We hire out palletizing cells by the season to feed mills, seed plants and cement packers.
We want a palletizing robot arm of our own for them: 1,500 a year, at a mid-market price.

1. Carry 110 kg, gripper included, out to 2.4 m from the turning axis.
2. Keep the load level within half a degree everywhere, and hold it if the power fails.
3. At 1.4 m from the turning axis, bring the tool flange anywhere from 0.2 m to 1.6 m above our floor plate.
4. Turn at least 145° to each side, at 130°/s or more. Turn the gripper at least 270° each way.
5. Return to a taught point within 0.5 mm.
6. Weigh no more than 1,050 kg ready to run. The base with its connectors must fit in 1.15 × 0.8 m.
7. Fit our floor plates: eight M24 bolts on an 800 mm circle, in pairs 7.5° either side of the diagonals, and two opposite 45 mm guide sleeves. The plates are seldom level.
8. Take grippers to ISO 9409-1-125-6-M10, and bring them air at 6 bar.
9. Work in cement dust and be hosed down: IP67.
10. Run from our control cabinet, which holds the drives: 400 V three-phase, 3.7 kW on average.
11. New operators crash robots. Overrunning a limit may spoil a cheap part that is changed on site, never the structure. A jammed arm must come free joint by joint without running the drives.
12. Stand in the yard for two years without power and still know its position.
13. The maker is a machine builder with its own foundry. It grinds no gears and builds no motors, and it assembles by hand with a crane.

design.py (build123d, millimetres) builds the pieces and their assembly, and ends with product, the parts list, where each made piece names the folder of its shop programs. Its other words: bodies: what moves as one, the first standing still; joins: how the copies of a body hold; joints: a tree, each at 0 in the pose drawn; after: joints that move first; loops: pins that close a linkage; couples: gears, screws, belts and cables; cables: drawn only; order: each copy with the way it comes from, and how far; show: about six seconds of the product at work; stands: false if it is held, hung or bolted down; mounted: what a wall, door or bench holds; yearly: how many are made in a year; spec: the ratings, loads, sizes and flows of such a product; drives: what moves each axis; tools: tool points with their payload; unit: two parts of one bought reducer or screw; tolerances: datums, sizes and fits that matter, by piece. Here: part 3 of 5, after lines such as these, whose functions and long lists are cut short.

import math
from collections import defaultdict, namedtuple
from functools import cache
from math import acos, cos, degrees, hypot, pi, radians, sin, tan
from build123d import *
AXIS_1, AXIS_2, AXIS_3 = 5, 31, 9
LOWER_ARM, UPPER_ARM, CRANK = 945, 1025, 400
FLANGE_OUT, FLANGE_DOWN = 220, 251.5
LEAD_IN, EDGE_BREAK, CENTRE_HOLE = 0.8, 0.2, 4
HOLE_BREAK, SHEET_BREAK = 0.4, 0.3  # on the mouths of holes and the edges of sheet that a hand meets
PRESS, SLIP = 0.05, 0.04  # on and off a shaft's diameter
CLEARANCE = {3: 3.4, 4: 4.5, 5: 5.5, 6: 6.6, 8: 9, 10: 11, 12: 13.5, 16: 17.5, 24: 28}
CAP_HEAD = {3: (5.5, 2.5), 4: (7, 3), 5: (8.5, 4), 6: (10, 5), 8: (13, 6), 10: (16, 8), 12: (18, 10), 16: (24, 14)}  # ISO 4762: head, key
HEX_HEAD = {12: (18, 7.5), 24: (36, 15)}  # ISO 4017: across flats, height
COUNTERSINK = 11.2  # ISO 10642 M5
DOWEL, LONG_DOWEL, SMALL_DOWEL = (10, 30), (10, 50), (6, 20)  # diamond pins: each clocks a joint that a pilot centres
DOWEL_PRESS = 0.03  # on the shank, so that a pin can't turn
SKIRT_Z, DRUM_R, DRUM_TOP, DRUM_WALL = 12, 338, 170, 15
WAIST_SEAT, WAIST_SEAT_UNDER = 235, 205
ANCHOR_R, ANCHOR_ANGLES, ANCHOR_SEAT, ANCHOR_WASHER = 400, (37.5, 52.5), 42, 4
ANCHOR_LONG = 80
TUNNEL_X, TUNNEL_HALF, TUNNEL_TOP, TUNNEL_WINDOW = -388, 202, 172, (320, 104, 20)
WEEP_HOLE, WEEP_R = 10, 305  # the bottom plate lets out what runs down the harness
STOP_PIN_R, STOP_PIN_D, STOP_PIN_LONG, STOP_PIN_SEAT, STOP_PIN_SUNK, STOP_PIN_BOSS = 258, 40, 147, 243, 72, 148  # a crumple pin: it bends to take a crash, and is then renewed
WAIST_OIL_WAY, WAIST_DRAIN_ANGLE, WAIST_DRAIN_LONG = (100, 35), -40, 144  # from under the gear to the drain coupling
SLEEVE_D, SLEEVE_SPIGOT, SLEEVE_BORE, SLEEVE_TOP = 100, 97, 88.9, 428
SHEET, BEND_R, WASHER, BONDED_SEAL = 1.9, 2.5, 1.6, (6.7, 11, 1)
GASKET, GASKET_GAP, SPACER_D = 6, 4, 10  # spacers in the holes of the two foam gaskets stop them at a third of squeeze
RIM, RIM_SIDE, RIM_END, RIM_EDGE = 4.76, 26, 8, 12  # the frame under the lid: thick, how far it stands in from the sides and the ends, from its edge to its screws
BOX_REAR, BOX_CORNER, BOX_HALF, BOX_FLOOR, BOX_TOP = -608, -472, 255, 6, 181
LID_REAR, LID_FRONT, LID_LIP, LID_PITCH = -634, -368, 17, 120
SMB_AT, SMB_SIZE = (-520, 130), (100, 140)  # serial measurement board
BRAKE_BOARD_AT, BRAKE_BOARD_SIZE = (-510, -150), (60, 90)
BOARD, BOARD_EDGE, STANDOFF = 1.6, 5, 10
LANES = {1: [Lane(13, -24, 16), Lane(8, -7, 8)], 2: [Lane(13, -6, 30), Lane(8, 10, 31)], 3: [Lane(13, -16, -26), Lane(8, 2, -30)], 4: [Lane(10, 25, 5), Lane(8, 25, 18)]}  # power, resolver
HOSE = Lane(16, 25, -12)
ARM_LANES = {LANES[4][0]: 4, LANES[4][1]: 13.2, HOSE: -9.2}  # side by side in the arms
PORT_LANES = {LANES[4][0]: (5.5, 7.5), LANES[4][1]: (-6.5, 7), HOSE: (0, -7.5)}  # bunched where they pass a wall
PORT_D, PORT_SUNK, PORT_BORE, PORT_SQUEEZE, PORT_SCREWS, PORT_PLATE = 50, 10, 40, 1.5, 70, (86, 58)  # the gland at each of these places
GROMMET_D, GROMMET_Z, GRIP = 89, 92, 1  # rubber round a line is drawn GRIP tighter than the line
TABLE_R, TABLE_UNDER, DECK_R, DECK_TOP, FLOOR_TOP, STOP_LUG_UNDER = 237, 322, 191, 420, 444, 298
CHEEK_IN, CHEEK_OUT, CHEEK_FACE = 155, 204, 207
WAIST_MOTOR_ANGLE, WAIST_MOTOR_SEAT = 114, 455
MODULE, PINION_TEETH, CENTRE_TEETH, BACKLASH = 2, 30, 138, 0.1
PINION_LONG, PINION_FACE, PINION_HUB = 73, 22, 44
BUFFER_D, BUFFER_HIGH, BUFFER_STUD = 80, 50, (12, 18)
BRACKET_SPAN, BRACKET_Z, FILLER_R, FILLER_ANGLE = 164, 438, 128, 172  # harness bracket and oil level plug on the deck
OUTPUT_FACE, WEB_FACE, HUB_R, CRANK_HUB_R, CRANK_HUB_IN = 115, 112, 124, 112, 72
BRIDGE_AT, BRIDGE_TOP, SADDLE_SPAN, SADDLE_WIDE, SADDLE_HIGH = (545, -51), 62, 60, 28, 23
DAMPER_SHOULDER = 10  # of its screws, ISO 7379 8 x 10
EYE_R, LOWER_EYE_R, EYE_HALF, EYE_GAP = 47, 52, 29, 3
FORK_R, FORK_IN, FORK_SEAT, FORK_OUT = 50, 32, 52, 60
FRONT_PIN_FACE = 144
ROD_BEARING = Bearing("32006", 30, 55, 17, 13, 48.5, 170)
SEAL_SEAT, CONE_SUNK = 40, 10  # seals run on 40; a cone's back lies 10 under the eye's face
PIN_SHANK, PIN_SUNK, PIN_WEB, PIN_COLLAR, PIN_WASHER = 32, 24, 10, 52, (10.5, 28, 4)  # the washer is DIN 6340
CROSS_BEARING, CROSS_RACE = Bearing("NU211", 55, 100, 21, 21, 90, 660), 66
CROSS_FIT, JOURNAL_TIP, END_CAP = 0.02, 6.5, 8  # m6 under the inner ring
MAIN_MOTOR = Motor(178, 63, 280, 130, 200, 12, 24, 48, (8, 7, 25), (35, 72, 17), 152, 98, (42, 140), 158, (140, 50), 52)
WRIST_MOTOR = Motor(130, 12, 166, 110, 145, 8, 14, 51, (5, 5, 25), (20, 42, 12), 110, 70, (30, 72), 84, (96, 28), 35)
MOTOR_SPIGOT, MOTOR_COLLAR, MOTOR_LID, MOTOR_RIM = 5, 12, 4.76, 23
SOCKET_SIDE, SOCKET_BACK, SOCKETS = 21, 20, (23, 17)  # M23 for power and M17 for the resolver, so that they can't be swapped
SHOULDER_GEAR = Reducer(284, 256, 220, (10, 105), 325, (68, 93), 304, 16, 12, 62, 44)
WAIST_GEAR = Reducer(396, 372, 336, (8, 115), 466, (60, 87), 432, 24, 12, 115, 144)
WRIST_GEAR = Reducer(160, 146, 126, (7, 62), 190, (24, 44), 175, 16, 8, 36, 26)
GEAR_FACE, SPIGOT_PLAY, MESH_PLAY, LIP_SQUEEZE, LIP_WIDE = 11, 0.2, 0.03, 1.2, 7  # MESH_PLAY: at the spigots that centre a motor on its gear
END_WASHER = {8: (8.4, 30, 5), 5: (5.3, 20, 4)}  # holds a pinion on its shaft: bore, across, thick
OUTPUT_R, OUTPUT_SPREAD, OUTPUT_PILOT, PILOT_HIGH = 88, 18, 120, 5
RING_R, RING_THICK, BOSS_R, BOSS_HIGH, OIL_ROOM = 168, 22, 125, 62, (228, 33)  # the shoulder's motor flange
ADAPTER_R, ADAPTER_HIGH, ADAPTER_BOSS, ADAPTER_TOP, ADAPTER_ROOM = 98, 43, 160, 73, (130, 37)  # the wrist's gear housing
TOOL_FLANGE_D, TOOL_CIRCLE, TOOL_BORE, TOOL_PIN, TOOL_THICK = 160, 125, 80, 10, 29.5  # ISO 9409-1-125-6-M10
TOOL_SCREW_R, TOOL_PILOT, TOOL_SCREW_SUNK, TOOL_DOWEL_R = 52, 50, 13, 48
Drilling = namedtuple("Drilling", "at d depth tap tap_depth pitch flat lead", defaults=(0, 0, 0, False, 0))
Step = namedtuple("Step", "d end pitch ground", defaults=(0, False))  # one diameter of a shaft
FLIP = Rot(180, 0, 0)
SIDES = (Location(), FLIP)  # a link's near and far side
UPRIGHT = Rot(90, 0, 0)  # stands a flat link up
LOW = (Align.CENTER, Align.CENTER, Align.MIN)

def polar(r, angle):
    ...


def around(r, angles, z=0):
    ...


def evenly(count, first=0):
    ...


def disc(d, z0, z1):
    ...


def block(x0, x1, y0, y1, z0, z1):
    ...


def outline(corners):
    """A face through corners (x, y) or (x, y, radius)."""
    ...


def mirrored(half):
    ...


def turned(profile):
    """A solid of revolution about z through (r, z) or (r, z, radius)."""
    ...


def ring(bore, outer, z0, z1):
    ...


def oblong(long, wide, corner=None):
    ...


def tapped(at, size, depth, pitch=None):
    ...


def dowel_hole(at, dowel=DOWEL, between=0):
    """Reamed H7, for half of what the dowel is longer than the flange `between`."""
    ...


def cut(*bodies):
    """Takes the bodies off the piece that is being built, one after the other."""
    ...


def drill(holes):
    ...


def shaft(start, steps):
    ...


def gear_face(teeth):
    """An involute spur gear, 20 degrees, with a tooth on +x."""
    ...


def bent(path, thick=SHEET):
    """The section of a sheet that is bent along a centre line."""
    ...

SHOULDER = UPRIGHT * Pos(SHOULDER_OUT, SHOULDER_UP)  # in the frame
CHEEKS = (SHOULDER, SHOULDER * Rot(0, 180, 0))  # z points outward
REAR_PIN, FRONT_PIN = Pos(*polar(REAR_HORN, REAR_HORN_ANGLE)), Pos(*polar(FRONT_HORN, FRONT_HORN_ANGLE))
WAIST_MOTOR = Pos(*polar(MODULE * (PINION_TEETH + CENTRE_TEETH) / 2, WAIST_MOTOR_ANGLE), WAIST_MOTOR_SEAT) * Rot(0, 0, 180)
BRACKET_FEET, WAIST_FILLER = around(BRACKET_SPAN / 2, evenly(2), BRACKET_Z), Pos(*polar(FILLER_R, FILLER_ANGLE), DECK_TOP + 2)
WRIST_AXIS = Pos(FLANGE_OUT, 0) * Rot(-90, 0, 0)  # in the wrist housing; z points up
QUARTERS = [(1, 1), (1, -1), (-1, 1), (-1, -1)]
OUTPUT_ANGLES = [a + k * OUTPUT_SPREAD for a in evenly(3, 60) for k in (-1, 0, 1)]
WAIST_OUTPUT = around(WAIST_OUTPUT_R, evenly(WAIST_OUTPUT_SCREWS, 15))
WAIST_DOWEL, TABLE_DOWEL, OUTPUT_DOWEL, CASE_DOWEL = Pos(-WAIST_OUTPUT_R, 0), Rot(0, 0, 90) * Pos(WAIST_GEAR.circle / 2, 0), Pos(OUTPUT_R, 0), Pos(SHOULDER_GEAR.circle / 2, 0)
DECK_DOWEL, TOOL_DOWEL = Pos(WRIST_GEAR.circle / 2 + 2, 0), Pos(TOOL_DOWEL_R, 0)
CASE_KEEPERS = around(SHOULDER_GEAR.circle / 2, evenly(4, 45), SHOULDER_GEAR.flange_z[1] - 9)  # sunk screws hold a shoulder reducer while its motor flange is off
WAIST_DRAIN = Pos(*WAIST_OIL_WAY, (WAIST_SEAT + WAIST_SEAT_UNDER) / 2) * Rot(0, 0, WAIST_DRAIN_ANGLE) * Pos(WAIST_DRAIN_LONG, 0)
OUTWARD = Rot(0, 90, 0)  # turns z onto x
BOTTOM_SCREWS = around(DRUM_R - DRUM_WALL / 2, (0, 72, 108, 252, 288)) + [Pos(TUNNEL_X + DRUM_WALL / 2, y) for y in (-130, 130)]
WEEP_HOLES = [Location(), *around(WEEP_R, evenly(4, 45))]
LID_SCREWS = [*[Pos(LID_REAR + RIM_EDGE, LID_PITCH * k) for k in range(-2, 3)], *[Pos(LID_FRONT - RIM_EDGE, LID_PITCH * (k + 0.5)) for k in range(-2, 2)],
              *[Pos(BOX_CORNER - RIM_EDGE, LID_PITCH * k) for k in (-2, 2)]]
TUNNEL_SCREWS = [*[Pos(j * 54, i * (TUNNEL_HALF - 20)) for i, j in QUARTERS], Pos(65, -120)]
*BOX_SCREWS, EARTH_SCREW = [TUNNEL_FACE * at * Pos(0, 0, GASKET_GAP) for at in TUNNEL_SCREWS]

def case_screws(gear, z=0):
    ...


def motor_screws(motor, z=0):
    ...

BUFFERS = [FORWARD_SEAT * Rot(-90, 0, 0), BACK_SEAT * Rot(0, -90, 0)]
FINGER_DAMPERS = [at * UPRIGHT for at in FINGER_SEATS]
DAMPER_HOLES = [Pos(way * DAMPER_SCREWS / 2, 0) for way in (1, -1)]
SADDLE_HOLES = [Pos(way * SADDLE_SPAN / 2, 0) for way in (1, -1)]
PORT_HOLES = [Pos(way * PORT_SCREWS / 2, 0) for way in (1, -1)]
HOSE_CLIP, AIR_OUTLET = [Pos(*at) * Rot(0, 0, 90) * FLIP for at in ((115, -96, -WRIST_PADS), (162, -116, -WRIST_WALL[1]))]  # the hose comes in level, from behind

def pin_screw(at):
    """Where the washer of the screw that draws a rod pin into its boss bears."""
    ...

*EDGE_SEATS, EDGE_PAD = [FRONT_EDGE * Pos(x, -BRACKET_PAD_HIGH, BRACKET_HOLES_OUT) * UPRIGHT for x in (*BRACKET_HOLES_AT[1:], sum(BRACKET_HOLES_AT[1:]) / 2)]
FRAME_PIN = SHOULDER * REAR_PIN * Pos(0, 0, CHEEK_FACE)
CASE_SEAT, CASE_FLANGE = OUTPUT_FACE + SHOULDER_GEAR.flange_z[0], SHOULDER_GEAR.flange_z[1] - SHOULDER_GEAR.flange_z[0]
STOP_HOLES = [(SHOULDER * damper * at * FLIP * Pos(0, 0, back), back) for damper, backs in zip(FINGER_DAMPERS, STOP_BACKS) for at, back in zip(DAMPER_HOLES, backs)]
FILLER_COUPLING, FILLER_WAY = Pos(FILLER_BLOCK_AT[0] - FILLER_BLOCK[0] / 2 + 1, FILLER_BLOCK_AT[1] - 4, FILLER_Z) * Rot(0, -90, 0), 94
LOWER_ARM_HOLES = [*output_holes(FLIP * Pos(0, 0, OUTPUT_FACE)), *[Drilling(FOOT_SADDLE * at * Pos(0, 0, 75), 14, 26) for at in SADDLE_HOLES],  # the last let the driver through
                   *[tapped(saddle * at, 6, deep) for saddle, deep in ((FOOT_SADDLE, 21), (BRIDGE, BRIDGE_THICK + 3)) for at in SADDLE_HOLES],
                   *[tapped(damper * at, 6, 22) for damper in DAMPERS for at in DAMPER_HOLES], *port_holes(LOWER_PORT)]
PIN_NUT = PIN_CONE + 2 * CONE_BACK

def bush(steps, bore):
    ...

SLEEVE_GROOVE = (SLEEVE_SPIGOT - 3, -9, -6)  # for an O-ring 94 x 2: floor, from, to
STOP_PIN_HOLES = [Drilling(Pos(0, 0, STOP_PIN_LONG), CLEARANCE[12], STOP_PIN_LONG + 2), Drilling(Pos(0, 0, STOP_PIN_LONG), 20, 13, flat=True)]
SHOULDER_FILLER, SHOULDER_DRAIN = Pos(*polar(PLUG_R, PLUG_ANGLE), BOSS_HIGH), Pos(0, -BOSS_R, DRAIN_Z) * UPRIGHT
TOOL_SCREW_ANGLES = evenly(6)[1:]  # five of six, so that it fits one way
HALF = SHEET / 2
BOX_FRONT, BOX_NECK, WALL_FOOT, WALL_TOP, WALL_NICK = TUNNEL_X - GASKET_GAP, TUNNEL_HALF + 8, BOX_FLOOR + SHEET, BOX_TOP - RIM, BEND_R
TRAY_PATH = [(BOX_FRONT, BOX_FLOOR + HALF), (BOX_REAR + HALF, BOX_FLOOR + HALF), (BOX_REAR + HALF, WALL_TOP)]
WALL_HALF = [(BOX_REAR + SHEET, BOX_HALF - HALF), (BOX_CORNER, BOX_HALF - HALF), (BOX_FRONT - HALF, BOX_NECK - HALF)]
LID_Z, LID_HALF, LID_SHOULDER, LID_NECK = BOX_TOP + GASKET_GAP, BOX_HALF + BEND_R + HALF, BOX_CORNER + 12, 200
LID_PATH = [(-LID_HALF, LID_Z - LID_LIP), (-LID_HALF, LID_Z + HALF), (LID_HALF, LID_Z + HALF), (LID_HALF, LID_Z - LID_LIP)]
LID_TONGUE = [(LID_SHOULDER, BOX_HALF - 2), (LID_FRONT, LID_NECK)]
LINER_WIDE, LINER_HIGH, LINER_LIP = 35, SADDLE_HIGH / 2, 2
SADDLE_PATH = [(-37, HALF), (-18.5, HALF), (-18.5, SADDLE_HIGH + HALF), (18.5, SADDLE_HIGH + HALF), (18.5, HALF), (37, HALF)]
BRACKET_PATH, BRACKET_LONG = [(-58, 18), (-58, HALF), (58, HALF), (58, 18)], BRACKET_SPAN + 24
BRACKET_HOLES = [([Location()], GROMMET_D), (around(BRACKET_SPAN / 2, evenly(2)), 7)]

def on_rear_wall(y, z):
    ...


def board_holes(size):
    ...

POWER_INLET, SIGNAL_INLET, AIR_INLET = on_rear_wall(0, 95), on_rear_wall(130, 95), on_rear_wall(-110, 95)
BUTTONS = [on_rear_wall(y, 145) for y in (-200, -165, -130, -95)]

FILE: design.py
POWER_CUTOUT, POWER_SCREWS = (35, 112), [Pos(i * 16, j * 65) for i, j in QUARTERS]  # size 24B housing
BUTTON_GUARD = on_rear_wall(sum(at.position.Y for at in BUTTONS) / len(BUTTONS), BUTTONS[0].position.Z) * Rot(0, 0, 90)  # only a finger reaches through its holes
GUARD_WIDE, GUARD_HIGH, GUARD_SCREWS, FINGER_HOLE = 44, 16, around(84, evenly(2)), 26
GUARD_PATH = [(-92, HALF), (-71, HALF), (-71, GUARD_HIGH - HALF), (71, GUARD_HIGH - HALF), (71, HALF), (92, HALF)]
GUARD_HOLES = [(GUARD_SCREWS, CLEARANCE[4]), ([BUTTON_GUARD.inverse() * at * Pos(0, 0, GUARD_HIGH) for at in BUTTONS], FINGER_HOLE)]
WALL_NUTS = [*[POWER_INLET * at for at in POWER_SCREWS], *[BUTTON_GUARD * at for at in GUARD_SCREWS]]
PANEL_HOLE, CLINCH_HOLE, STANDOFF_HOLE = 16.2, 5.4, 4.2
BREATHER = Pos(BOX_REAR + 30, -50, BOX_FLOOR) * FLIP  # lets condensate out and no spray in
BATTERY_AT, BATTERY_SIZE, BATTERY_EARS = (-432, 128), (64, 70, 35), [Pos(0, way * 44) for way in (1, -1)]  # two D cells

STANDOFFS = [*[Pos(*at) * Pos(*hole) for at, size in ((SMB_AT, SMB_SIZE), (BRAKE_BOARD_AT, BRAKE_BOARD_SIZE)) for hole in board_holes(size)], *[Pos(*BATTERY_AT) * at for at in BATTERY_EARS]]
TRAY_HOLES = [([SIGNAL_INLET, AIR_INLET, *BUTTONS, BREATHER], PANEL_HOLE), (WALL_NUTS, CLINCH_HOLE), ([at * Pos(0, 0, BOX_FLOOR) for at in STANDOFFS], STANDOFF_HOLE)]
BOX_GROMMET = Pos(BOX_FRONT - SHEET, 0, GROMMET_Z) * Rot(0, 90, 0) * FLIP
WALL_PATH, WALL_HOLES = mirrored(WALL_HALF), [([*BOX_SCREWS, EARTH_SCREW], 7), ([BOX_GROMMET], GROMMET_D)]
LID_HOLES = ([at * Pos(0, 0, LID_Z) for at in LID_SCREWS], CLEARANCE[6])
RIM_OUTLINE = mirrored([(LID_REAR, BOX_HALF, 3), (LID_SHOULDER - 6, BOX_HALF, 10), (LID_FRONT, LID_NECK - 1, 3)])
RIM_OPENING = mirrored([(BOX_REAR + RIM_END, BOX_HALF - RIM_SIDE, 6), (BOX_CORNER - 4, BOX_HALF - RIM_SIDE, 10), (BOX_FRONT - RIM_END, BOX_NECK - RIM_SIDE + 2, 6)])
RIM_HOLES = [tapped(at * Pos(0, 0, RIM), 6, RIM + 3) for at in LID_SCREWS]
BOX_GASKET, BOX_GASKET_OPENING = [mirrored([(-high / 2, wide / 2, corner), (high / 2, wide / 2, corner)])
                                  for wide, high, corner in ((2 * TUNNEL_HALF - 8, TUNNEL_TOP - SKIRT_Z - 4, 6), TUNNEL_WINDOW)]
SPACER_HOLE = SPACER_D + 0.5


def pierce(places, d):
    add([at * disc(d, -6, 6) for at in places], mode=Mode.SUBTRACT)


def brush_edges(blank):
    """Breaks both edges of the outline of the sheet that is being built."""
    cut_faces = blank.faces().filter_by(lambda face: face.area < SHEET * face.outer_wire().length / 2)
    chamfer([edge for edge in cut_faces.edges() if abs(edge.length - SHEET) > 0.01], SHEET_BREAK)


def make_connector_tray():
    with BuildPart() as tray:
        extrude(Plane.XZ * bent(TRAY_PATH), BOX_HALF, both=True)
        extrude(outline(mirrored([(LID_REAR - 1, BOX_HALF), (BOX_CORNER, BOX_HALF), (TRAY_PATH[0][0], BOX_NECK)])), BOX_TOP + 1, mode=Mode.INTERSECT)
        brush_edges(tray)
        extrude(POWER_INLET * oblong(*POWER_CUTOUT, 2), 4, both=True, mode=Mode.SUBTRACT)
        for row in TRAY_HOLES:
            pierce(*row)
    return tray.part


def make_box_wall():
    with BuildPart() as wall:
        extrude(Pos(0, 0, WALL_FOOT) * bent(WALL_PATH), WALL_TOP - WALL_FOOT, dir=(0, 0, 1))
        chamfer(wall.edges().group_by(Axis.X)[0].group_by(Axis.Z)[0], WALL_NICK)  # clears the tray's bend
        for row in WALL_HOLES:
            pierce(*row)
    return wall.part


def make_box_lid():
    with BuildPart() as lid:
        extrude(Plane.YZ.offset(LID_REAR) * bent(LID_PATH), LID_SHOULDER - LID_REAR, dir=(1, 0, 0))
        extrude(Pos(0, 0, LID_Z) * outline(mirrored(LID_TONGUE)), SHEET)
        brush_edges(lid)
        pierce(*LID_HOLES)
    return lid.part


def band_face(outer, opening):
    with BuildSketch() as sketch:
        add(outline(outer))
        add(outline(opening), mode=Mode.SUBTRACT)
    return sketch.face()


def make_box_rim():
    """Welded onto the box's walls: one flat land for the gasket, and all the lid's screws."""
    with BuildPart() as rim:
        extrude(band_face(RIM_OUTLINE, RIM_OPENING), RIM)
        chamfer(rim.faces().filter_by(Plane.XY).edges(), SHEET_BREAK)
        drill(RIM_HOLES)
    return rim.part


def foam_gasket(outer, opening, spacers):
    with BuildPart() as gasket:
        extrude(band_face(outer, opening), GASKET)
        with Locations(*spacers):
            Hole(SPACER_HOLE / 2)
    return gasket.part


def make_lid_gasket():
    return foam_gasket(RIM_OUTLINE, RIM_OPENING, LID_SCREWS)


def make_box_gasket():
    return foam_gasket(BOX_GASKET, BOX_GASKET_OPENING, TUNNEL_SCREWS)


def bottom_plate_face():
    with BuildSketch() as sketch:
        Circle(DRUM_R + 1)
        with Locations((TUNNEL_X + 101, 0)):
            RectangleRounded(200, 2 * TUNNEL_HALF - 2, 6)
        with Locations(*BOTTOM_SCREWS):
            Circle(3.5, mode=Mode.SUBTRACT)
        with Locations(*WEEP_HOLES):
            Circle(WEEP_HOLE / 2, mode=Mode.SUBTRACT)
    return sketch.face()


def lid_screws(motor, z=0):
    return around(motor.side / 2 - 8, evenly(4, 45), z)


def motor_octagon(motor):
    return [(*polar(motor.side / 2 / cos(pi / 8), a), 20) for a in evenly(8, 22.5)]


def flat_piece(face, thick):
    with BuildPart() as part:
        extrude(face, thick)
    return part.part


def make_bottom_plate():
    with BuildPart() as plate:
        extrude(bottom_plate_face(), SHEET)
        chamfer([edge for face in plate.faces().filter_by(Plane.XY) for edge in face.outer_wire().edges()], SHEET_BREAK)
        chamfer(plate.edges().filter_by(GeomType.CIRCLE).filter_by(lambda edge: math.isclose(edge.radius, WEEP_HOLE / 2)), SHEET_BREAK)
    return plate.part


def motor_lid(motor):
    with BuildPart() as lid:
        extrude(outline(motor_octagon(motor)), MOTOR_LID)
        with Locations(*lid_screws(motor, MOTOR_LID)):
            CounterSinkHole(CLEARANCE[5] / 2, COUNTERSINK / 2, counter_sink_angle=90)
    return lid.part


def make_motor_cover():
    return motor_lid(MAIN_MOTOR)


def make_wrist_motor_cover():
    return motor_lid(WRIST_MOTOR)


def make_button_guard():
    with BuildPart() as guard:
        extrude(Plane.XZ * bent(GUARD_PATH), GUARD_WIDE / 2, both=True)
        for row in GUARD_HOLES:
            pierce(*row)
    return guard.part


def gland_plate_face():
    with BuildSketch() as sketch:
        SlotOverall(*PORT_PLATE)
        Circle(PORT_BORE / 2, mode=Mode.SUBTRACT)
        with Locations(*PORT_HOLES):
            Circle(CLEARANCE[6] / 2, mode=Mode.SUBTRACT)
    return sketch.face()


def make_gland_plate():
    return flat_piece(gland_plate_face(), SHEET)


def make_gland_rubber():
    """Pushed into a port of an arm; the plate squeezes its collar, and so it grips the three lines. The knife cuts are not drawn."""
    neck, collar, high = PORT_BORE / 2, (PORT_D + GRIP) / 2, PORT_SUNK + PORT_SQUEEZE
    with BuildPart() as rubber:
        add(turned([(0, -16), (neck - 1, -16, 2), (neck, 0), (collar, 0), (collar - 0.3, high), (neck, high), (neck - 1, high + 10, 2), (0, high + 10)]))
        for lane, at in PORT_LANES.items():
            with Locations(at):
                Hole((lane.d - GRIP) / 2)
    return rubber.part


def make_harness_saddle():
    with BuildPart() as saddle:
        extrude(Plane.XZ * bent(SADDLE_PATH), SADDLE_WIDE / 2, both=True)
        pierce(SADDLE_HOLES, CLEARANCE[6])
    return saddle.part


def liner_grooves(half_long):
    return [Pos(x, 0) * UPRIGHT * disc(lane.d - GRIP, -half_long, half_long) for lane, x in ARM_LANES.items()]


def make_saddle_liner():
    """One of the two rubber jaws that the saddle draws onto the lines; its lips hook round the saddle's legs."""
    half = LINER_WIDE / 2
    with BuildPart() as liner:
        extrude(Plane.XZ * outline([(-half, -LINER_HIGH, 3), (half, -LINER_HIGH, 3), (half, 0), (-half, 0)]), SADDLE_WIDE / 2, both=True)
        with Locations(*[(0, way * (SADDLE_WIDE + LINER_LIP) / 2, -LINER_HIGH / 2) for way in (1, -1)]):
            Box(LINER_WIDE + 3 * SHEET, LINER_LIP, LINER_HIGH)
        cut(*liner_grooves(SADDLE_WIDE))
    return liner.part


def make_harness_bracket():
    with BuildPart() as bracket:
        extrude(Plane.YZ * bent(BRACKET_PATH), BRACKET_LONG / 2, both=True)
        for row in BRACKET_HOLES:
            pierce(*row)
    return bracket.part


def make_harness_grommet():
    """Grips all nine lines; the knife cuts through which they are laid in are not drawn."""
    r = (GROMMET_D + GRIP) / 2
    with BuildPart() as grommet:
        add(turned([(0, -8), (r - 1.5, -8), (r + 1.5, -SHEET - 1), (r + 1.5, -SHEET), (r, -SHEET), (r, 0), (r + 5, 0), (r + 4.8, 4, 1.5), (0, 4)]))
        for lane in (*sum(LANES.values(), []), HOSE):
            with Locations((lane.x, -lane.y)):
                Hole((lane.d - GRIP) / 2)
    return grommet.part


def bare_board(size):
    with BuildPart() as board:
        Box(*size, BOARD, align=LOW)
        with Locations(*board_holes(size)):
            Hole(1.6)
    return board.part


def make_measurement_board():
    return bare_board(SMB_SIZE)


def make_brake_release_board():
    return bare_board(BRAKE_BOARD_SIZE)


SMB_PLUGS = {"J1": (-41, 0), "J2": (41, 25), "J3": (41, 1), "J4": (41, -23), "J5": (41, -47), "BT1": (41, 46)}  # supply and bus, four resolvers, battery
BRAKE_PLUGS = {"J1": (0, 36), "J2": (-21, -27), "J3": (-21, -12), "J4": (-21, 3), "J5": (-21, 18)}  # supply and brakes, four buttons


# ================================================================ bought: servo motors
def o_ring_groove(bore, cord, z, way, gap=0):
    """A face groove at z in metal that lies toward `way`; the ring is squeezed by a quarter."""
    return ring(bore, bore + 2.8 * cord, *sorted((z, z + way * (0.75 * cord - gap))))


def motor_o_ring(motor):
    return (137, 3) if motor is MAIN_MOTOR else (116, 2)


def lid_o_ring(motor):
    return (137, 3) if motor is MAIN_MOTOR else (94, 2)


def sockets(motor):
    return [Pos(way * SOCKET_SIDE, -motor.side / 2, motor.long - SOCKET_BACK) * UPRIGHT for way in (-1, 1)]


def brake_z(motor):
    return motor.shield + motor.bearing[2] + 3


def resolver_z(motor):
    return brake_z(motor) + motor.brake[1] + 8


def make_motor_case(motor):
    half, (journal, outer, wide) = motor.side / 2, motor.bearing
    with BuildPart() as case:
        extrude(oblong(motor.side, motor.side, 10), motor.flange)
        with BuildSketch(Plane.XY.offset(motor.flange)):
            Rectangle(motor.side, motor.side)
            with Locations(*[(i * half, j * half) for i, j in QUARTERS]):
                RectangleRounded(0.8 * half, 0.8 * half, 0.19 * half, mode=Mode.SUBTRACT)
        extrude(amount=resolver_z(motor) - motor.flange)
        with BuildSketch(Plane.XY.offset(resolver_z(motor))):
            add(outline(motor_octagon(motor)))
        extrude(amount=motor.long - resolver_z(motor))
        add(shaft(-MOTOR_SPIGOT, [Step(motor.spigot - MESH_PLAY, 1)]))
        add([at * disc(d, -10, 12) for at, d in zip(sockets(motor), SOCKETS)])
        rooms = [(journal + 0.2, -MOTOR_SPIGOT, resolver_z(motor)), (motor.seal, -MOTOR_SPIGOT, LIP_WIDE - MOTOR_SPIGOT), (outer, 4, brake_z(motor)), (motor.stator, wide + 6, motor.shield),
                 (motor.brake[0], brake_z(motor), resolver_z(motor) - 5), (motor.side - 2 * MOTOR_RIM, resolver_z(motor), motor.long)]
        cut(*[disc(*room) for room in rooms], o_ring_groove(*motor_o_ring(motor), 0, 1), o_ring_groove(*lid_o_ring(motor), motor.long, -1))
        drill([Drilling(at, CLEARANCE[motor.screw], motor.flange + 1) for at in motor_screws(motor, motor.flange)] + [tapped(at, 5, 12) for at in lid_screws(motor, motor.long)])
        if motor is MAIN_MOTOR:
            drill([tapped(Rot(0, 0, 45) * Pos(half, 0, resolver_z(motor) + 12) * OUTWARD, 10, 12), tapped(Pos(half, half - 16, 22) * OUTWARD, 6, 6)])  # for a lifting eye and an earth strap
    return case.part


def make_motor_seal(motor):
    return make_shaft_seal(motor.bearing[0] - LIP_SQUEEZE, motor.seal + LIP_SQUEEZE / 4, LIP_WIDE)


def make_motor_stator(motor):
    with BuildPart() as stator:
        add(ring(motor.rotor + 2, motor.stator, *motor.stack))
        add(ring(motor.rotor + 8, motor.stator - 12, motor.bearing[2] + 8, motor.shield - 2))  # end windings
    return stator.part


def keyway_depth(motor):
    """From the axis to the floor of the hub's keyway, DIN 6885."""
    return motor.shaft / 2 + {7: 3.3, 5: 2.3}[motor.key[1]]


def key_place(motor):
    return Pos(keyway_depth(motor) - 0.3 - motor.key[1], 0, 6 + motor.key[2] / 2 - motor.reach) * Rot(0, 90, 0)


def end_screw(motor):
    return 8 if motor is MAIN_MOTOR else 5


def make_motor_rotor(motor):
    journal = motor.bearing[0] - SLIP
    steps = [Step(motor.shaft, -MOTOR_COLLAR), Step(journal, motor.stack[0]), Step(motor.rotor, motor.stack[1]), Step(journal, resolver_z(motor) - 2), Step(12, resolver_z(motor) + 20)]
    with BuildPart() as rotor:
        add(shaft(-motor.reach, steps))
        extrude(key_place(motor) * oblong(motor.key[2], motor.key[0]), motor.key[1], mode=Mode.SUBTRACT)
        drill([tapped(Pos(0, 0, -motor.reach) * FLIP, end_screw(motor), 3 * end_screw(motor))])
    return rotor.part


def make_motor_brake(motor):
    d, long = motor.brake
    bore = motor.bearing[0] / 2
    return turned([(bore, 0), (d / 2, 0), (d / 2, 0.6 * long), (0.42 * d, 0.6 * long), (0.42 * d, 0.8 * long), (0.48 * d, 0.8 * long), (0.48 * d, long), (bore, long)])


def make_resolver():
    return turned([(6.05, 0), (26, 0), (26, 14), (22, 14), (22, 20), (6.05, 20)])


def make_ball_bearing(bore, outer, wide):
    a, b = (2 * bore + outer) / 3, (bore + 2 * outer) / 3
    with BuildPart() as bearing:
        add(ring(bore, outer, 0, wide))
        cut(ring(a, b, 0, 1), ring(a, b, wide - 1, wide))
    return bearing.part


def make_key(motor):
    return flat_piece(oblong(motor.key[2], motor.key[0]), motor.key[1])


def make_end_washer(bore, across, thick):
    return ring(bore, across, 0, thick)


def make_motor_plug(size):
    r = size / 2
    return turned([(r, 2), (r + 2, 2), (r + 2, 20), (r + 0.5, 21), (r + 0.5, 36), (r - 2.5, 44), (0, 44), (0, 12), (r, 12)])


# ================================================================ bought: cycloidal reducers
def case_o_ring(gear):
    """Bore, cord, the face that it lies in, and the gap over that face."""
    return {SHOULDER_GEAR: (267, 3, gear.case[1], 0.2), WRIST_GEAR: (151, 2, gear.case[1], 0.2), WAIST_GEAR: (403, 3, gear.flange_z[1], 0)}[gear]


OUTPUT_O_RING = {SHOULDER_GEAR: (204, 3), WAIST_GEAR: (230, 3)}


def gear_layers(gear):
    """Where the seal, first bearing, two discs and second bearing begin, and the thickness of the last four."""
    z0, z1 = gear.case
    step = (z1 - z0 - 9) // 4
    return [z0 + 1, *[z0 + 9 + k * step for k in range(4)]], step - 2


def gear_posts(gear):
    posts = {SHOULDER_GEAR: (OUTPUT_R, OUTPUT_ANGLES, 32), WRIST_GEAR: (46, evenly(3, 60), 24), WAIST_GEAR: (120, evenly(3, 60), 70)}[gear]
    return [(at, posts[2]) for at in around(*posts[:2])] + [(at, gear.crank // 2) for at in around(gear.crank, evenly(3))]


def make_reducer_case(gear):
    bore, cord, z, gap = case_o_ring(gear)
    play = SPIGOT_PLAY if gear is WAIST_GEAR else MESH_PLAY
    with BuildPart() as case:
        add(shaft(gear.case[0], [Step(gear.body - SPIGOT_PLAY, gear.flange_z[0]), Step(gear.flange, gear.flange_z[1]), Step(gear.body - play, gear.case[1])]))
        if gear is WAIST_GEAR:
            drill([dowel_hole(TABLE_DOWEL * Pos(0, 0, gear.flange_z[1]))])
        if gear is SHOULDER_GEAR:
            cut(CASE_DOWEL * disc(LONG_DOWEL[0], *gear.flange_z), *[at * disc(*size) for at in CASE_KEEPERS for size in ((CLEARANCE[8], -CASE_FLANGE, 0), (14, 0, 9))])
        Hole(gear.inner / 2)
        with Locations(*case_screws(gear)):
            Hole(CLEARANCE[gear.screw] / 2)
        cut(o_ring_groove(bore, cord, z, -1, gap))
    return case.part


def make_reducer_carrier(gear):
    (_, _, low, _, high), _ = gear_layers(gear)
    top = gear.case[1]
    with BuildPart() as carrier:
        add(shaft(0, [Step(gear.carrier - SPIGOT_PLAY, gear.case[0]), Step(gear.carrier - SLIP, low - 1)]))
        add([disc(gear.carrier - SLIP, high - 1, top), *[at * disc(d, low - 2, high) for at, d in gear_posts(gear)]])
        add([at * disc(gear.crank // 3, top - 1, top + 4) for at in around(gear.crank, evenly(3))])
        add([at * disc(2 * gear.crank - gear.pinion - 1, top + 3, top + 3 + GEAR_FACE) for at in around(gear.crank, evenly(3))])  # spur gears of the eccentric shafts
        if gear is WAIST_GEAR:
            add(disc(112, low - 2, top + 41))
            Hole(SLEEVE_D / 2 + 0.5)
            drill([tapped(at * FLIP, 16, 26)._replace(depth=30) for at in WAIST_OUTPUT] + [Drilling(Pos(*WAIST_OIL_WAY) * FLIP, 12, low)])
        else:
            add(shaft(-PILOT_HIGH, [Step((OUTPUT_PILOT if gear is SHOULDER_GEAR else TOOL_PILOT) - SLIP, 1)]))
            cut(disc(gear.pinion, high - 1, top))
        if gear is SHOULDER_GEAR:
            drill([Drilling(at, CLEARANCE[16], top + 1) for at in around(OUTPUT_R, OUTPUT_ANGLES, top)])
        if gear is WRIST_GEAR:
            cut(*[at * disc(12, 0, 22) for at in around(TOOL_SCREW_R, TOOL_SCREW_ANGLES)], disc(12, -PILOT_HIGH, low))  # the last drains it
        else:
            cut(o_ring_groove(*OUTPUT_O_RING[gear], 0, 1))
        drill([dowel_hole({WAIST_GEAR: WAIST_DOWEL, SHOULDER_GEAR: OUTPUT_DOWEL, WRIST_GEAR: TOOL_DOWEL}[gear] * FLIP)])
    return carrier.part


def make_cycloid_disc(gear, throw):
    with BuildPart() as wheel:
        with BuildSketch():
            with Locations((throw, 0)):
                Circle(gear.inner / 2 - 2)
            Circle(58 if gear is WAIST_GEAR else gear.pinion / 2, mode=Mode.SUBTRACT)
            for k, (at, d) in enumerate(gear_posts(gear)[::-1]):
                with Locations(at):
                    Circle(d / 2 + (0 if k < 3 else 3), mode=Mode.SUBTRACT)
        extrude(amount=gear_layers(gear)[1])
    return wheel.part


def keyed_bore(motor, long):
    r = motor.shaft / 2
    cut(turned([(0, 0), (r + LEAD_IN, 0), (r, -LEAD_IN), (r, -long), (0, -long)]), block(0, keyway_depth(motor), -motor.key[0] / 2, motor.key[0] / 2, -long, 0))


def make_waist_pinion():
    """The reducer maker's mate to the centre gear. It runs at 12.4 m/s and is overhung, so its flanks are ground and crowned after hardening."""
    with BuildPart() as pinion:
        extrude(Pos(0, 0, -PINION_LONG) * gear_face(PINION_TEETH), PINION_FACE, dir=(0, 0, 1))
        add(shaft(-PINION_LONG + 1, [Step(PINION_HUB, 0)]))
        keyed_bore(MAIN_MOTOR, PINION_LONG)
    return pinion.part


def make_input_gear(gear, motor):
    long = motor.reach - MOTOR_COLLAR + 1
    with BuildPart() as pinion:
        add(shaft(-long, [Step(gear.pinion, 0)]))
        keyed_bore(motor, long)
    return pinion.part


CENTRE_GEAR_Z, CENTRE_BEARING = 136, (112, 140, 16)


def make_centre_gear():
    with BuildPart() as wheel:
        extrude(Pos(0, 0, CENTRE_GEAR_Z) * gear_face(CENTRE_TEETH), PINION_FACE - 2, dir=(0, 0, 1))
        add(disc(WAIST_GEAR.pinion, WAIST_GEAR.case[1] + 2, CENTRE_GEAR_Z + 1))
        cut(disc(CENTRE_BEARING[0] + 2, 0, 200), disc(CENTRE_BEARING[1] + SLIP, CENTRE_GEAR_Z + 1.9, CENTRE_GEAR_Z + CENTRE_BEARING[2] + 2.1))
    return wheel.part


# ================================================================ bought: bearings, seals, fasteners, fittings
RACE_ANGLE = 16


def race_apex(bearing):
    return -(bearing.bore / 2 + 0.29 * (bearing.outer - bearing.bore)) / tan(radians(RACE_ANGLE))


def make_bearing_cup(bearing):
    slope, apex = tan(radians(RACE_ANGLE)), race_apex(bearing)
    return turned([(0.04 - apex * slope, 0), (bearing.outer / 2 - 1, 0), (bearing.outer / 2, 1), (bearing.outer / 2, bearing.cup), (0.04 + (bearing.cup - apex) * slope, bearing.cup)])


def make_bearing_cone(bearing):
    """Inner ring with its caged rollers, which are drawn as one band."""
    slope, apex, r, wide = tan(radians(RACE_ANGLE)), race_apex(bearing), bearing.bore / 2, bearing.wide
    low, high, rib = 0.12 * wide, 0.74 * wide, r + 0.26 * (bearing.outer - bearing.bore)
    return turned([(r, 0), (r + 3, 0), (r + 3, low + 1), ((low - apex) * slope, low), ((high - apex) * slope, high), (rib, high + 1.2), (rib, wide), (r + 1, wide), (r, wide - 1)])


def make_cross_bearing_outer():
    """Outer ring with its caged rollers, which are drawn as one band."""
    rib = CROSS_BEARING.abutment - 4
    with BuildPart() as bearing:
        add(bush((0, [Step(CROSS_BEARING.outer, CROSS_BEARING.wide)]), rib))
        add(ring(CROSS_RACE + SLIP, rib + 2, 4, CROSS_BEARING.wide - 4))
    return bearing.part


def make_cross_bearing_inner():
    return bush((0, [Step(CROSS_RACE, CROSS_BEARING.wide)]), CROSS_BEARING.bore)


def make_circlip(bore, across, thick):
    with BuildPart() as clip:
        add(ring(bore, across, 0, thick))
        cut(block(0, across, -bore / 12, bore / 12, 0, thick))
        with Locations(*around((bore + across) / 4, (-15, 15))):
            Hole(1.25)
    return clip.part


def make_end_cap():
    r = CROSS_BEARING.abutment / 2
    return turned([(0, 0), (r - 1, 0), (r, 1), (r, END_CAP), (r - 2.5, END_CAP), (r - 2.5, 1.5), (0, 1.5)])


def make_shaft_seal(bore, outer, wide):
    r, h = bore / 2, (outer - bore) / 2
    shell = [(0.93, 0), (1, 0.1), (1, 0.9), (0.93, 1), (0.72, 1), (0.72, 0.28), (0.3, 0.28), (0.34, 0.95), (0.2, 0.95), (0, 0.72), (0.18, 0.28), (0.18, 0)]
    return turned([(r + a * h, b * wide) for a, b in shell])


def make_reducer_seal(gear):
    return make_shaft_seal(gear.carrier - LIP_SQUEEZE, gear.inner + LIP_SQUEEZE, LIP_WIDE)


def make_lock_nut(nut):
    with BuildPart() as part:
        add(turned([(nut.d / 2, 0), (nut.outer / 2 - 3.5, 0), (nut.outer / 2, 2), (nut.outer / 2, nut.wide), (nut.d / 2, nut.wide)]))
        with PolarLocations(nut.outer / 2, 4):
            Box(nut.d / 7, nut.d / 6, nut.wide, align=LOW, mode=Mode.SUBTRACT)
    return part.part


def make_o_ring(bore, cord):
    return Solid.make_torus((bore + cord) / 2, cord / 2)


def hexagon(across, z0, z1):
    return Solid.extrude(Pos(0, 0, z0) * outline([polar(across / 2 / cos(pi / 6), a) for a in evenly(6)]), (0, 0, z1 - z0))


def make_cap_screw(size, long):
    r, (head, key) = size / 2, CAP_HEAD[size]
    with BuildPart() as screw:
        add(turned([(0, -long), (r - 0.5, -long), (r, 0.5 - long), (r, 0), (head / 2, 0), (head / 2, 0.9 * size), (head / 2 - 0.1 * size, size), (0, size)]))
        cut(hexagon(key, 0.45 * size, size))
    return screw.part


def make_button_screw(size, long):
    r, head, high = size / 2, 1.75 * size, 0.55 * size
    with BuildPart() as screw:
        add(turned([(0, -long), (r - 0.6, -long), (r, 0.6 - long), (r, 0), (head / 2, 0), (head / 2, 0.5), (0.39 * head, 0.75 * high, 4), (0.2 * head, high), (0, high)]))
        cut(hexagon(4, high - 2.1, high))
    return screw.part


def make_shoulder_screw():
    top = DAMPER_SHOULDER + 5.5
    with BuildPart() as screw:
        add([disc(6, -11, -2.6), disc(4.6, -3, 1), disc(8, 0, top), disc(13, DAMPER_SHOULDER, top)])
        cut(hexagon(4, top - 3.3, top))
    return screw.part


def make_countersunk_screw(size, long):
    with BuildPart() as screw:
        add(turned([(0, -long), (size / 2, -long), (size / 2, (size - COUNTERSINK) / 2), (COUNTERSINK / 2, 0), (0, 0)]))
        cut(hexagon(3, -2, 0))
    return screw.part


def make_hex_bolt(size, long):
    with BuildPart() as bolt:
        add([hexagon(HEX_HEAD[size][0], 0, HEX_HEAD[size][1]), shaft(-long, [Step(size, 1)])])
    return bolt.part


def make_hex_nut(size, across, high):
    with BuildPart() as nut:
        add(hexagon(across, 0, high))
        Hole(size / 2)
    return nut.part


def make_clinch_nut(size, body, high, deep):
    """Its end is closed, so that no water follows the screw into the box."""
    return turned([(size / 2, -0.9), (CLINCH_HOLE / 2, -0.9), (CLINCH_HOLE / 2, 0), (body / 2, 0), (body / 2, high), (0, high), (0, deep), (size / 2, deep)])


def make_oil_plug(size, collar, high):
    with BuildPart() as plug:
        add(shaft(-12, [Step(size, 0), Step(collar, high)]))
        cut(hexagon(size / 2, high - 7, high))
    return plug.part


def make_buffer():
    r, long = BUFFER_STUD[0] / 2, BUFFER_STUD[1]
    return turned([(0, -long), (r, -long), (r, 0), (BUFFER_D / 2, 0), (BUFFER_D / 2 - 1, BUFFER_HIGH, 5), (0, BUFFER_HIGH)])


def make_diamond_pin(d, long, between=0):
    """Its head is relieved along x, so that it clocks a joint without fighting the joint's pilot."""
    head, land = (long - between) / 2, d / 5
    with BuildPart() as pin:
        add(shaft(0, [Step(d + DOWEL_PRESS, long - head), Step(d - SLIP, long)]))
        with BuildSketch(Plane.XY.offset(long - head)):
            Polygon((land / 2, d / 2), (0.4 * d, 0), (land / 2, -d / 2), (d, -d / 2), (d, d / 2), align=None)
            mirror(about=Plane.YZ)
        extrude(amount=head, mode=Mode.SUBTRACT)
    return pin.part


GREASE_NIPPLE_D = 8  # thread, major diameter
GREASE_NIPPLE_DEEP = 5.5  # length of the thread
GREASE_NIPPLE_AF = 9  # hexagon, across flats
GREASE_NIPPLE_BODY = 3  # height of the hexagon
GREASE_NIPPLE_ANGLE = 0  # the head's lean from the thread's axis
GREASE_NIPPLE_Z = 3  # height at which the head's axis leaves the thread's
GREASE_NIPPLE_OUT = 0  # along the head's axis to its foot
GREASE_NIPPLE_HEAD = 6.5  # diameter of the head's bead, which the coupler grips


def make_grease_nipple_nipple():
    lean = math.radians(GREASE_NIPPLE_ANGLE)
    along = (math.sin(lean), 0, math.cos(lean))
    with BuildPart() as nipple:
        Cylinder(GREASE_NIPPLE_D / 2, GREASE_NIPPLE_DEEP, align=(Align.CENTER, Align.CENTER, Align.MAX))
        chamfer(nipple.edges().group_by(Axis.Z)[0], 0.6)
        with BuildSketch():
            RegularPolygon(GREASE_NIPPLE_AF / 2, 6, major_radius=False, rotation=30)  # a flat faces +x
        extrude(amount=GREASE_NIPPLE_BODY)
        with BuildSketch(Plane(origin=(0, 0, GREASE_NIPPLE_Z), x_dir=(along[2], 0, -along[0]), z_dir=(0, -1, 0))):  # half the head
            f = GREASE_NIPPLE_OUT
            Polygon((0, 0), (3, 0), (3, f), (2.45, f + 1.4), (2.45, f + 2.8), (GREASE_NIPPLE_HEAD / 2, f + 3.8), (GREASE_NIPPLE_HEAD / 2, f + 4.9), (1.6, f + 7.5), (0, f + 7.5), align=None)
        revolve(axis=Axis((0, 0, GREASE_NIPPLE_Z), along))
        with Locations(Plane(origin=(0, 0, GREASE_NIPPLE_Z), x_dir=(along[2], 0, -along[0]), z_dir=along).offset(GREASE_NIPPLE_OUT + 7.5)):
            Cylinder(1, 1, mode=Mode.SUBTRACT)
            with Locations((0, 0, -0.9)):
                Sphere(0.9)  # the ball that closes it
        with Locations((0, 0, -GREASE_NIPPLE_DEEP)):
            Cylinder(1.25, GREASE_NIPPLE_DEEP + GREASE_NIPPLE_Z, align=(Align.CENTER, Align.CENTER, Align.MIN), mode=Mode.SUBTRACT)
    return nipple.part


def make_hose_clip():
    reach = HOSE_CLIP.position.Y - AIR_OUTLET.position.Y
    with BuildPart() as clip:
        add([block(-reach, 7, -7.5, 7.5, 0, SHEET), Pos(-reach, 0, HOSE.d / 2 + 3) * UPRIGHT * ring(HOSE.d - GRIP, HOSE.d + 5, -7.5, 7.5)])
        Hole(CLEARANCE[6] / 2)
    return clip.part


def make_power_connector():
    with BuildPart() as connector:
        extrude(oblong(43, 140, 4), 4)
        extrude(oblong(43, 120, 6), 28)
        extrude(oblong(POWER_CUTOUT[0] - 1, POWER_CUTOUT[1] - 2, 3), -14)
        extrude(Pos(0, 0, 12) * oblong(35, 112, 3), 16, mode=Mode.SUBTRACT)
        with Locations(*POWER_SCREWS):
            Hole(CLEARANCE[4] / 2)
        with Locations((0, 0, 12)), GridLocations(14, 8, 2, 12):
            Box(2.5, 2.5, 10, align=LOW)
    return connector.part


def make_signal_connector():
    return turned([(0, -18), (5, -18), (5, -15), (8, -15), (8, 0), (10, 0), (10, 4), (7.5, 4), (7.5, 9), (6, 9), (6, 1), (0, 1)])


def make_push_button():
    return turned([(0, -26), (5, -26), (5, -18), (8, -18), (8, 0), (9.5, 0), (9, 2), (6, 2), (6, 3.5), (0, 3.5)])


def make_breather():
    with BuildPart() as breather:
        add([hexagon(22, 0, 4), disc(16, -10, 1)])
        cut(disc(10, -10, 2))
    return breather.part


def make_air_bulkhead():
    return turned([(4, -34), (5.5, -34), (6, -14), (8, -14), (8, 0), (11, 0), (11, 22), (6, 22), (6, 8), (4, 8)])


def make_air_outlet():
    with BuildPart() as fitting:
        add([hexagon(22, 0, 34), disc(10, -11, 1), Pos(0, 0, 22) * UPRIGHT * disc(12, -26, 26)])
        cut(Pos(0, 0, 22) * UPRIGHT * disc(8, -26, 26))
    return fitting.part


def make_ring_terminal():
    with BuildPart() as terminal:
        add([ring(6.4, 12, 0, 1), block(5, 14, -2.4, 2.4, 0, 1), Pos(13, 0, 2.8) * Rot(0, 90, 0) * ring(3.6, 6.7, 0, 13.5)])
    return terminal.part


def make_battery():
    with BuildPart() as pack:
        extrude(oblong(20, 98, 4), BOARD)
        extrude(oblong(*BATTERY_SIZE[:2], 6), BATTERY_SIZE[2])
        with Locations(*BATTERY_EARS):
            Hole(CLEARANCE[3] / 2)
    return pack.part


# ================================================================ where the links stand
MOUNTING_FACE = Pos(0, 0, ANCHOR_LONG - ANCHOR_SEAT - ANCHOR_WASHER)  # top of the table that the anchor bolts go into; all places count from it
FRAME_AT = Rot(0, 0, AXIS_1)

SHOULDER_AT = FRAME_AT * SHOULDER
LOWER_AT = SHOULDER_AT * Rot(0, 0, 90 - AXIS_2)
CRANK_AT = SHOULDER_AT * Rot(0, 0, 180 - AXIS_3)
ELBOW_AT = SHOULDER_AT * Pos(*polar(LOWER_ARM, 90 - AXIS_2))
UPPER_AT = ELBOW_AT * Rot(0, 0, -AXIS_3)
WRIST_AT = ELBOW_AT * Pos(*polar(UPPER_ARM, -AXIS_3))
PARALLEL_ROD_AT = SHOULDER_AT * Pos(*polar(CRANK, 180 - AXIS_3)) * Rot(0, 0, 90 - AXIS_2)
LOWER_ROD_AT = SHOULDER_AT * REAR_PIN * Pos(0, 0, CHEEK_FACE + EYE_GAP + EYE_HALF) * Rot(0, 0, 90 - AXIS_2)
UPPER_ROD_AT = ELBOW_AT * FRONT_PIN * Pos(0, 0, FRONT_PIN_FACE - EYE_GAP - EYE_HALF) * Rot(0, 0, -AXIS_3)
FLANGE_AT = WRIST_AT * WRIST_AXIS * Pos(0, 0, -FLANGE_DOWN)
WRIST_GEAR_AT = FLANGE_AT * Pos(0, 0, TOOL_THICK)
GEAR_HOUSING_AT = WRIST_GEAR_AT * Pos(0, 0, WRIST_GEAR.flange_z[1])
EARTH_TERMINAL = EARTH_SCREW * Pos(0, 0, SHEET + WASHER) * Rot(0, 0, 90)
SHOULDER_MOTOR = Pos(0, 0, OUTPUT_FACE + SHOULDER_GEAR.flange_z[1] + BOSS_HIGH)
MOTOR_AT = {1: FRAME_AT * WAIST_MOTOR, 2: FRAME_AT * CHEEKS[1] * SHOULDER_MOTOR, 3: FRAME_AT * CHEEKS[0] * SHOULDER_MOTOR,
            4: GEAR_HOUSING_AT * Pos(0, 0, ADAPTER_TOP) * Rot(0, 0, 180)}

# ================================================================ assembly: each step gives its copies their place and their link
places, bodies, joins = defaultdict(list), defaultdict(list), []
UP, DOWN = (0, 0, 1), (0, 0, -1)


def point(at, local=(0, 0, 0), origin=MOUNTING_FACE):
    return [round(v, 4) for v in (origin * at * Pos(*local)).position]


def heading(at, local=UP):
    return [round(v, 7) for v in (at * Pos(*local)).position - at.position]


def copy(piece, body, at):
    places[piece].append(at)
    bodies[body].append(f"{piece}-{len(places[piece])}")
    return bodies[body][-1]


def put(piece, body, *ats, travel=40, way=UP, pressed_in=None, snapped_in=None):
    """A step of the order; `way` is where the copies come from, in their own coordinates."""
    names = [copy(piece, body, at) for at in ats]
    joins.extend([name, host, how] for host, how in ((pressed_in, "press"), (snapped_in, "snap")) if host for name in names)
    return {"put": names, "from": heading(ats[0], way), "travel": travel}


def screws(size, long, body, ats, locked=False):
    return put(f"{'Thread-locked screw' if locked else 'Screw'} M{size}x{long}", body, *ats, travel=long + 2)


def group(name, steps, at, *path):
    way = {"path": [heading(at, move) for move in path]} if path[1:] else {"from": heading(at, Vector(path[0]).normalized()), "travel": Vector(path[0]).length}
    return [{"group": name, "steps": steps}, {"put": ["@" + name], **way}]


def o_ring(body, at, bore, cord):
    """In a groove; z of `at` points from the face that closes it into the groove."""
    return put(f"O-ring {bore}x{cord}", body, at * Pos(0, 0, 0.375 * cord), way=DOWN, travel=70)


def oil_plugs(body, ports):
    return [step for at in ports for step in (put("Sealing ring", body, at), put("Oil plug", body, at * Pos(0, 0, 1.5)))]


def dowel(body, at, host, size=DOWEL):
    """Centred on a joint; z of `at` points out of the piece that it is driven into, x along the joint's radius."""
    return put("Diamond pin {}x{}".format(*size), body, at * Pos(0, 0, -size[1] / 2), travel=size[1], pressed_in=host)


def damper(body, at):
    return [put("Crank damper", body, at, travel=20), put("Thread-locked shoulder screw", body, *[at * hole for hole in DAMPER_HOLES], travel=52)]


def saddle(name, body, at, sideways=False):
    way, path = ((0, 1, 0), [(0, 0, LINER_HIGH + 2), (0, 190, 0)]) if sideways else (UP, [(0, 0, 70)])
    top = [put("Harness saddle", body, at), put("Saddle liner", body, at * Pos(0, 0, SADDLE_HIGH - LINER_HIGH) * FLIP)]
    return [put("Saddle liner", body, at * Pos(0, 0, LINER_HIGH), way=way, travel=max(path[-1])), *group(name, top, at, *path),
            screws(6, 12, body, [at * hole * Pos(0, 0, SHEET) for hole in SADDLE_HOLES], locked=True)]


def gland(at, host, body):
    return [put("Gland rubber", body, at * Pos(0, 0, -PORT_SUNK), pressed_in=host), put("Gland plate", body, at), screws(6, 12, body, [at * hole * Pos(0, 0, SHEET) for hole in PORT_HOLES], locked=True)]


def servo(axis, body, pinion, long):
    """A motor with its pinion, cover and plugs, and the screws that hold it."""
    at, rotor = MOTOR_AT[axis], f"rotor {axis}"
    name, motor = ("Wrist motor", WRIST_MOTOR) if axis == 4 else ("Motor", MAIN_MOTOR)
    parts = [("case", 0), ("stator", 0), ("bearing", 4), ("bearing", motor.shield + 1), ("brake", brake_z(motor)), ("resolver", resolver_z(motor))]
    end, washer, lip = at * Pos(0, 0, -MOTOR_COLLAR - long) * FLIP, END_WASHER[end_screw(motor)][2], at * Pos(0, 0, LIP_WIDE - MOTOR_SPIGOT) * FLIP
    steps = [{"put": [copy(f"{name} {part}", body, at * Pos(0, 0, z)) for part, z in parts] + [copy(f"{name} seal", body, lip), copy(f"{name} rotor", rotor, at)]},
             o_ring(body, at, *motor_o_ring(motor)), put(f"{name} key", rotor, at * key_place(motor), travel=10),
             put(pinion, rotor, at * Pos(0, 0, -MOTOR_COLLAR), way=DOWN, travel=50), put(f"{name} washer", rotor, end),
             screws(end_screw(motor), {1: 60, 4: 16}.get(axis, 25), rotor, [end * Pos(0, 0, washer)], locked=True),
             o_ring(body, at * Pos(0, 0, motor.long) * FLIP, *lid_o_ring(motor)), put(f"{name} cover", body, at * Pos(0, 0, motor.long)),
             put("Cover screw", body, *[at * hole for hole in lid_screws(motor, motor.long + MOTOR_LID)])]
    return [*group(f"motor {axis}", steps, at, (0, 0, 110)), screws(motor.screw, 30 if axis == 4 else 80, body, [at * hole for hole in motor_screws(motor, motor.flange)]),
            *[put(plug, body, at * socket) for plug, socket in zip(("Motor plug", "Resolver plug"), sockets(motor))]]


def reducer(name, gear, case_body, case_at, output_body, output_at, extra=()):
    (seal, first, low, high, second), _ = gear_layers(gear)
    return {"put": [copy(f"{name} reducer case", case_body, case_at), copy(f"{name} reducer carrier", output_body, output_at),
                    copy(f"{name} reducer seal", case_body, case_at * Pos(0, 0, seal)), *[copy(f"{name} main bearing", case_body, case_at * Pos(0, 0, z)) for z in (first, second)],
                    copy(f"{name} cycloid disc A", output_body, output_at * Pos(0, 0, low)), copy(f"{name} cycloid disc B", output_body, output_at * Pos(0, 0, high)),
                    *[copy(*part) for part in extra]]}


def case_seal(gear, body, at):
    bore, cord, z, gap = case_o_ring(gear)
    return o_ring(body, at * Pos(0, 0, z + gap) * FLIP, bore, cord)


def shoulder_gearbox(axis, cheek, body, output_at):
    case_at = FRAME_AT * cheek * Pos(0, 0, OUTPUT_FACE)
    steps = [reducer("Shoulder", SHOULDER_GEAR, "frame", case_at, body, output_at), case_seal(SHOULDER_GEAR, "frame", case_at), o_ring(body, output_at, *OUTPUT_O_RING[SHOULDER_GEAR])]
    steps += [dowel(body, output_at * OUTPUT_DOWEL * FLIP, f"Shoulder reducer carrier-{axis - 1}"),
              dowel("frame", case_at * CASE_DOWEL * Pos(0, 0, sum(SHOULDER_GEAR.flange_z) / 2) * FLIP, f"Shoulder reducer case-{axis - 1}", LONG_DOWEL)]
    return [*group(f"gearbox {axis}", steps, case_at, (0, 0, 120)), screws(8, 30, "frame", [case_at * at for at in CASE_KEEPERS])]


def shoulder_drive(axis, cheek, body, output_at):
    at = FRAME_AT * cheek * Pos(0, 0, OUTPUT_FACE + SHOULDER_GEAR.flange_z[1])
    return [screws(16, 130, body, [output_at * hole for hole in around(OUTPUT_R, OUTPUT_ANGLES, SHOULDER_GEAR.case[1])]), put("Motor flange", "frame", at, travel=50),
            screws(12, 70, "frame", [at * hole for hole in case_screws(SHOULDER_GEAR, RING_THICK)]),
            put("Drain plug", "frame", at * SHOULDER_DRAIN), *servo(axis, "frame", "Shoulder input gear", MAIN_MOTOR.reach - MOTOR_COLLAR + 1), *oil_plugs("frame", [at * SHOULDER_FILLER])]


def bearing_pair(name, bearing, at, back, host, body, shaft_body, spacer=()):
    """Two opposed bearings, the backs of their cones at z = back and -back."""
    seats = [at * side * Pos(0, 0, back - bearing.wide) for side in SIDES]
    near, far = [(put(f"{name} bearing cup", body, seat, pressed_in=host), put(f"{name} bearing cone", shaft_body, seat)) for seat in seats]
    return [*near, *spacer, *far]


def seal(name, face, host, body):
    return put(name, body, face * Pos(0, 0, -1) * FLIP, way=DOWN, pressed_in=host)


def eye(at, host, body, shaft_body, sealed, half=EYE_HALF, spacer=None):
    between = [put(spacer, shaft_body, at, way=DOWN, travel=2 * half)] if spacer else []
    return [*bearing_pair("Pivot", ROD_BEARING, at, half - CONE_SUNK, host, body, shaft_body, between), *[seal("Pivot seal", at * side * Pos(0, 0, half), host, body) for side in sealed]]


def rod_pin(at, host, body):
    return [put("Rod pin", body, at, travel=30, pressed_in=host), put("Pin washer", body, pin_screw(at)), screws(10, 30, body, [pin_screw(at) * Pos(0, 0, PIN_WASHER[2])], locked=True)]


def rod_end(at, body, rod, rod_body):
    return [put("Lock nut KM6", body, at * Pos(0, 0, PIN_NUT), travel=15), put("Rod cap", rod_body, at * Pos(0, 0, EYE_GAP + 2 * EYE_HALF), travel=15, snapped_in=rod)]


def fork_pivot(name, at, host, body, sleeve="Thrust sleeve", half=EYE_HALF, seat=FORK_SEAT):
    return [put(name, body, at, travel=2 * seat + 40, pressed_in=host), put(sleeve, body, at * FLIP * Pos(0, 0, half - CONE_SUNK), travel=70, pressed_in=host),
            put("Lock nut KM6", body, at * FLIP * Pos(0, 0, seat + 1))]


def waist_steps():
    gear_at, pin_at = Pos(0, 0, WAIST_SEAT), Pos(STOP_PIN_R, 0, STOP_PIN_SEAT - STOP_PIN_SUNK)
    case_at = FRAME_AT * gear_at
    sleeve = [put("Cable sleeve", "base", gear_at, pressed_in="Base-1"), put("O-ring 94x2", "base", gear_at * Pos(0, 0, sum(SLEEVE_GROOVE[1:]) / 2), way=DOWN)]
    base = [put("Base", "base", Location()), *group("sleeve", sleeve, gear_at, (0, 0, 40)), put("Stop pin", "base", pin_at, travel=80),
            screws(12, 150, "base", [pin_at * Pos(0, 0, STOP_PIN_LONG - STOP_PIN_HOLES[1].depth)]), dowel("base", gear_at * WAIST_DOWEL, "Base-1"),
            put("Drain plug", "base", WAIST_DRAIN * OUTWARD * Pos(0, 0, 0.5))]
    centre = [("Centre gear", "centre gear", case_at * Rot(0, 0, WAIST_MOTOR_ANGLE)), ("Centre gear bearing", "base", gear_at * Pos(0, 0, CENTRE_GEAR_Z + 2))]
    turntable = [reducer("Waist", WAIST_GEAR, "frame", case_at, "base", gear_at, centre), case_seal(WAIST_GEAR, "frame", case_at), o_ring("base", gear_at, *OUTPUT_O_RING[WAIST_GEAR]),
                 dowel("frame", FRAME_AT * TABLE_DOWEL * Pos(0, 0, TABLE_UNDER), "Waist reducer case-1"), put("Frame", "frame", FRAME_AT, travel=110),
                 screws(12, 45, "frame", [case_at * hole * FLIP for hole in case_screws(WAIST_GEAR, WAIST_GEAR.flange_z[0])]), screws(8, 12, "frame", [FRAME_AT * at for at in EDGE_SEATS]),
                 *[put("Buffer", "frame", SHOULDER_AT * at, travel=20) for at in BUFFERS], *[step for at in FINGER_DAMPERS for step in damper("frame", SHOULDER_AT * at)]]
    bracket = [put("Harness bracket", "frame", FRAME_AT * Pos(0, 0, BRACKET_Z)), put("Harness grommet", "frame", FRAME_AT * Pos(0, 0, BRACKET_Z) * FLIP, pressed_in="Harness bracket-1")]
    return [*base, *group("turntable", turntable, Location(), (0, 0, 220)), screws(16, 50, "base", [at * Pos(0, 0, WAIST_SEAT_UNDER) * FLIP for at in WAIST_OUTPUT]),
            seal("Sleeve seal", Pos(0, 0, SLEEVE_TOP - 4), "Frame-1", "frame"), *rod_pin(FRAME_AT * FRAME_PIN, "Frame-1", "frame"),
            *oil_plugs("frame", [FRAME_AT * WAIST_FILLER]), put("Filler coupling", "frame", FRAME_AT * FILLER_COUPLING), *group("harness bracket", bracket, Location(), (0, 0, 40)),
            screws(6, 12, "frame", [FRAME_AT * at * Pos(0, 0, SHEET) for at in BRACKET_FEET], locked=True)]
